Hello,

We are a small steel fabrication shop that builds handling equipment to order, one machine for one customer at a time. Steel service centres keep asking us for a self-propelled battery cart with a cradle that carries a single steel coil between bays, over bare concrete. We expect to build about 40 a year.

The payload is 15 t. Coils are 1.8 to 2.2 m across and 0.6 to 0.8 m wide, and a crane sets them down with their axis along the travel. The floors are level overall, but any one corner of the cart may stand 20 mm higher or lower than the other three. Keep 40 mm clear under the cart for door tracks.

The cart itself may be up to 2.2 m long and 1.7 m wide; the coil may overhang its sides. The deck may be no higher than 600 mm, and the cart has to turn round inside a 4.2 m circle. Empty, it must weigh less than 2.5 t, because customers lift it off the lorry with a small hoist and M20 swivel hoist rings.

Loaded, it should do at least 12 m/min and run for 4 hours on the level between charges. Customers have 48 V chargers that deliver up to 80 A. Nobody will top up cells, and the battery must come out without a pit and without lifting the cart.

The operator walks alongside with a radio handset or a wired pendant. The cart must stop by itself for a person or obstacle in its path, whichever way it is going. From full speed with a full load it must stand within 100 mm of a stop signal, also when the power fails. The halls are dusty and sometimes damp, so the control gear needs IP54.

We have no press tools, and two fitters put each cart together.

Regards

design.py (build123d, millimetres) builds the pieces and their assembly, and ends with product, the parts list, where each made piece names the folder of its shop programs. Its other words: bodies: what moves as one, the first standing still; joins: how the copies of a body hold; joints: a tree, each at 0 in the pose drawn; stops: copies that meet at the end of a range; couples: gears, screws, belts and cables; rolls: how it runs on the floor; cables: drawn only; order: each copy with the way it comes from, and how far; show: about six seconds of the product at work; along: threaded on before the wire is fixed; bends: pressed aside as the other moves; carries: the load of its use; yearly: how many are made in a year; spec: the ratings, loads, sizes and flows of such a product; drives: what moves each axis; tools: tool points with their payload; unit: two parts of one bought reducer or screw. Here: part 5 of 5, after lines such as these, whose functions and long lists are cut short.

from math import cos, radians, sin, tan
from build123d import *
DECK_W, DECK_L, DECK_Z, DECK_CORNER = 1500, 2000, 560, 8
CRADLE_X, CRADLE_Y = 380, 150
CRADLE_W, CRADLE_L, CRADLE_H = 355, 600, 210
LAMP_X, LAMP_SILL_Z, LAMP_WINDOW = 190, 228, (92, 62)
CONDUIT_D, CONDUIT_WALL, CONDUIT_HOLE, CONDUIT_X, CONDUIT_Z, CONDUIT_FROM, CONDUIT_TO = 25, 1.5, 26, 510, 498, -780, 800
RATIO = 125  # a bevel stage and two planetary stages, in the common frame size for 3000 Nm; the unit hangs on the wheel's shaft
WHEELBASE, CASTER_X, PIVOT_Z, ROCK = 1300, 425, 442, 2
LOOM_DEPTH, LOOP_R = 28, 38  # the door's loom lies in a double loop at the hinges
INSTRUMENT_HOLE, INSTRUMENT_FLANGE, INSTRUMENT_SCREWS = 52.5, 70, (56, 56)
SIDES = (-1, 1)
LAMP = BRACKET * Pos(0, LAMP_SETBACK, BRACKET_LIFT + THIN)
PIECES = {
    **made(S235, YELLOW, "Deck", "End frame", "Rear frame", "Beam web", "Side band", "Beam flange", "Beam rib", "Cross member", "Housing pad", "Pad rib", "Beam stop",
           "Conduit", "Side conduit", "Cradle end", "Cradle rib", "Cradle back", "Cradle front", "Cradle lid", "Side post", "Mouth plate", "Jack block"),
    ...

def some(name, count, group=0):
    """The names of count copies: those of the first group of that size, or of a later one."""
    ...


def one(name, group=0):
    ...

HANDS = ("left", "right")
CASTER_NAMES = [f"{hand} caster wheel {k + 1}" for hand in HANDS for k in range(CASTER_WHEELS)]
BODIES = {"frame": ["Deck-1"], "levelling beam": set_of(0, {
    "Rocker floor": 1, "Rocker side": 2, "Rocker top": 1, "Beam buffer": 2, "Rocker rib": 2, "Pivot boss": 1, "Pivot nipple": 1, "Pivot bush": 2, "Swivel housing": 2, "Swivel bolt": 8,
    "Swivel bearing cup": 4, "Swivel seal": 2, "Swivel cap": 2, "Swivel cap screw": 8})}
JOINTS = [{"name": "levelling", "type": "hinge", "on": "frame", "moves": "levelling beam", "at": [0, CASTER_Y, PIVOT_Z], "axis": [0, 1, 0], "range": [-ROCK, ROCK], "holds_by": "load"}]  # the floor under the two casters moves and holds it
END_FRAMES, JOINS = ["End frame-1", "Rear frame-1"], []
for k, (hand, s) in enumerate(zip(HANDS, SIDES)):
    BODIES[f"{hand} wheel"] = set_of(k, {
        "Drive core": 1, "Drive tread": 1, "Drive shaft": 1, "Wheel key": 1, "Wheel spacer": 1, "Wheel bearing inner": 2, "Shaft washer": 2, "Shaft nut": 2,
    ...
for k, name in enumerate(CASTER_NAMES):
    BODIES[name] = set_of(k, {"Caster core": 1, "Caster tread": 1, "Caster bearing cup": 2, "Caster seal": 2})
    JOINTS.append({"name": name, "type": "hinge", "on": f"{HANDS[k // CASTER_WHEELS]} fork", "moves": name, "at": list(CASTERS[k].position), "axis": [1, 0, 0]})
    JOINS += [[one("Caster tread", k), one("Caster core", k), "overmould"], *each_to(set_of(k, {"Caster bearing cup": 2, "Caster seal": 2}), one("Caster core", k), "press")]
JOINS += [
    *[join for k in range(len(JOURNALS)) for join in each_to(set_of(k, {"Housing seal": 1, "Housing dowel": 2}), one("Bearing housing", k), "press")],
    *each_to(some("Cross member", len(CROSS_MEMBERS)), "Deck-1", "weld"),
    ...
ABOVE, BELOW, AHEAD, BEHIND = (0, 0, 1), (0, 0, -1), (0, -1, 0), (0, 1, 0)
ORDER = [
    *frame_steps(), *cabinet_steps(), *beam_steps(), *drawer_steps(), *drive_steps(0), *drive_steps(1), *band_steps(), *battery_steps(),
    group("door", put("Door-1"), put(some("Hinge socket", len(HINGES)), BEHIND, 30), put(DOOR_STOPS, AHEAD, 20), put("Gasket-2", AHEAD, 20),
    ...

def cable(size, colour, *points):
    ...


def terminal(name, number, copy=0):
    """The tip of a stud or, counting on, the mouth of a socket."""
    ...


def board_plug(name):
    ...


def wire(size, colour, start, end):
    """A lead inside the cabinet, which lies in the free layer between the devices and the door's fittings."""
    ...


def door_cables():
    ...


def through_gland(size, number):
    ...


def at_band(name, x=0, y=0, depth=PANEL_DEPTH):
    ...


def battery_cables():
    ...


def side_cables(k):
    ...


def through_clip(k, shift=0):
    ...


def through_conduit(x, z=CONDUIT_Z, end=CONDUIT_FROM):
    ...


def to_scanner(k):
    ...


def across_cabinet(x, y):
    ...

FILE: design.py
# 48 V rail: 24 cells, 240 Ah; 125 A at rated power, 210 A at peak. Plus runs through the 200 A fuse on the tray, the battery connector, the isolator
#   and the contactor in 35 mm2, and on to each motor controller in 25 mm2; minus returns over the negative bar.
# The isolator joins the battery to the drive, to nothing, or over the 100 A fuse to the charging socket, which is dead in the other two positions.
# Each motor: its controller (120 A, limited to 105 A, which gives 3000 Nm at the wheel), by a 3 x 16 mm2 lead; its Hall sensors by a screened 5-core lead.
# The key switch, behind the 6 A fuse at the contactor's inlet, feeds the converter, the battery gauge and each controller's key input, which precharges it.
# 24 V rail: converter, 6 A; 4.4 A in all for board, brakes, both fans, safety relay, logic controller, radio and scanners.
# Brakes (1.25 A each): relay K2. Contactor coil (0.5 A): relay K1. Lamp and sounder: relay K3. The logic controller commands all three, and reads K1 and K2 back.
#   Brakes and contactor discharge into 39 V suppressor diodes, so that they drop in about 0.05 s.
# Emergency stop, latching: two channels of the safety relay, through the five stop buttons, the switch of the brake release, and the stop contacts of the radio
#   or of the pendant, whichever the mode selector has chosen. Its contacts feed K1 and the protective stop: opening them drops the contactor and sets the brakes.
#   It closes again at the start key of the handset or the start button in either side band, if the contactor's mirror contact shows that it has dropped.
# Protective stop, not latching: a second circuit of the safety relay takes both protective outputs of the scanner that looks the way of travel. Its contacts feed K2
#   and both controllers' enable inputs, and the contactor stays in. It closes by itself when the field is clear or the other way is chosen; a travel key starts the cart.
# Each scanner's warning output runs in the same lead, and on from the safety relay's terminals to the logic controller, which slows to a creep.
# Keys of pendant and radio: inputs of the logic controller, which sets both speeds over CAN.
# The handle on the rear band lifts both brakes by Bowden cables, so that a dead cart can be towed.
# A cable of several cores is drawn as one, to the middle one of its terminals, and the door's loom from device to device; scanners and lamp have a plug behind the skirt
CABLES = [
    *battery_cables(), *side_cables(0), *side_cables(1), *door_cables(),
    cable(6, "grey", (terminal("Safety relay", 0), (0, 1, 1)), across_cabinet(-250, 92), ((365, 850, 327), (1, 0, 0)), *through_gland("M12", 4), *through_conduit(CONDUIT_X - 4), ((505, -880, 440), (0, -1, -1)),
          through_clip(0, 3), ((120, -880, 350), (-1, 0, -0.5)), *to_scanner(0)),
    cable(6, "black", (board_plug("lamp"), BEHIND), across_cabinet(-250, 10), *through_gland("M12", 5), *through_conduit(CONDUIT_X + 4), ((513, -880, 434), (0, -1, -1)), through_clip(0, -3),
          ((310, -915, 300), BELOW), ((LAMP_X + 45, -910, 170), (-1, 0, 0)), (LAMP.position - Vector(0, 0, 20), ABOVE), (LAMP.position, ABOVE)),
    cable(6, "grey", (terminal("Safety relay", 0) + Vector(-20, 0, 0), (0, 1, 1)), across_cabinet(250, 92), *through_gland("M12", 6), through_clip(1), ((-550, 890, 330), (-0.4, -0.2, -1)), *to_scanner(1)),
    cable(6, "yellow", (terminal("Safety relay", 0), (0, 1, 1)), *through_gland("M12", 9), (at_band("Brake release", 0, -INSTRUMENT_HOLE / 2, LOOM_DEPTH), ABOVE)),
    *[wire(9, "red", terminal("Contactor", 1), terminal("Motor controller", 1, k)) for k in range(2)],
    *[wire(9, "black", terminal("Negative bar", 1 + k), terminal("Motor controller", 0, k)) for k in range(2)],
    wire(5, "red", terminal("Contactor", 0), terminal("Control fuse", 0)),
    *[wire(3, "black", terminal("Negative bar", 2), end) for end in (terminal("Converter", 0), terminal("Door socket", 1))],
    *[wire(3, "red", terminal("Door socket", 1), end) for end in (terminal("Control fuse", 1), terminal("Converter", 0), terminal("Motor controller", 5, 0), terminal("Motor controller", 6, 1))],
    *[wire(5, "blue", terminal("Converter", 1), end) for end in (board_plug("supply"), terminal("Logic controller", 1), terminal("Safety relay", 1), terminal("Radio receiver", 0), terminal("Door socket", 1))],
    wire(5, "blue", board_plug("contactor"), terminal("Contactor", 2)),
    *[wire(5, "yellow", terminal("Safety relay", 1), end) for end in (
        board_plug("stop chain"), terminal("Contactor", 2), terminal("Radio receiver", 0), terminal("Door socket", 1), terminal("Motor controller", 5, 0), terminal("Motor controller", 6, 1))],
    *[wire(5, "grey", terminal("Logic controller", 1), end) for end in (board_plug("commands"), terminal("Door socket", 1), terminal("Motor controller", 5, 0), terminal("Motor controller", 6, 1))],
    *[wire(3, "grey", terminal("Safety relay", 0) + Vector(s * 20, 0, 0), terminal("Logic controller", 0) + Vector(s * 20, 0, 0)) for s in SIDES],  # the scanners' warning outputs
    *[wire(5, "grey", terminal("Logic controller", 0), terminal(name, 0)) for name in ("Radio receiver", "Safety relay")]]

PAYLOAD = 15000

product = {
    "name": "Trackless battery transfer cart, 15 t, with coil cradle",
    "yearly": 40,
    "pieces": PIECES,
    "bodies": BODIES,
    "joins": JOINS,
    "joints": JOINTS,
    "stops": [{"joint": "levelling", "at": -s * ROCK, "between": ["Rocker side-1", one("Beam stop", k)]} for k, s in enumerate(SIDES)],
    "bends": [[buffer, "Deck-1"] for buffer in some("Beam buffer", 2)],
    "couples": [{"follows": f"{hand} motor", "drive": f"{hand} drive", "ratio": s * RATIO, "between": [one("Reducer input", k), one("Reducer output", k)], "unit": True}
                for k, (hand, s) in enumerate(zip(HANDS, SIDES))],
    "drives": [{"joint": f"{hand} drive", "by": [one("Motor stator", k), one("Motor rotor", k)], "rated": 1750, "peak": 3000, "speed": 72, "brake": True} for k, hand in enumerate(HANDS)],
    "rolls": {"along": list(AHEAD), "wheels": [[f"{hand} drive", one("Drive tread", k)] for k, hand in enumerate(HANDS)] + [[name, one("Caster tread", k)] for k, name in enumerate(CASTER_NAMES)]},
    "tools": [{"on": "Deck-1", "at": [0, CRADLE_Y, DECK_Z + CRADLE_H], "payload_kg": PAYLOAD}],  # between the pads; the middle of a coil lies 650 to 1100 higher
    "carries": [{"on": some("Cradle pad", 2), "newtons": PAYLOAD * 9.81}],
    "cables": CABLES,
    "order": ORDER,
    "show": [
        {"light": True, "seconds": 0.3},
        {"move": {"roll": 240}, "seconds": 1.7},
        {"move": {"roll": 0, "left swivel": 180, "right swivel": 180}, "seconds": 1.7},
        {"move": {"roll": -240}, "seconds": 1.7},
        {"move": {"roll": 0, "left swivel": 360, "right swivel": 360}, "seconds": 1.7}],
    "spec": {"size": [DECK_L, DECK_W, 805], "grams": 2250000,
             "volts": 48, "watts": 5000, "run_hours": 4},  # both motors at their rating; loaded on the level the cart draws 1.5 kW
}
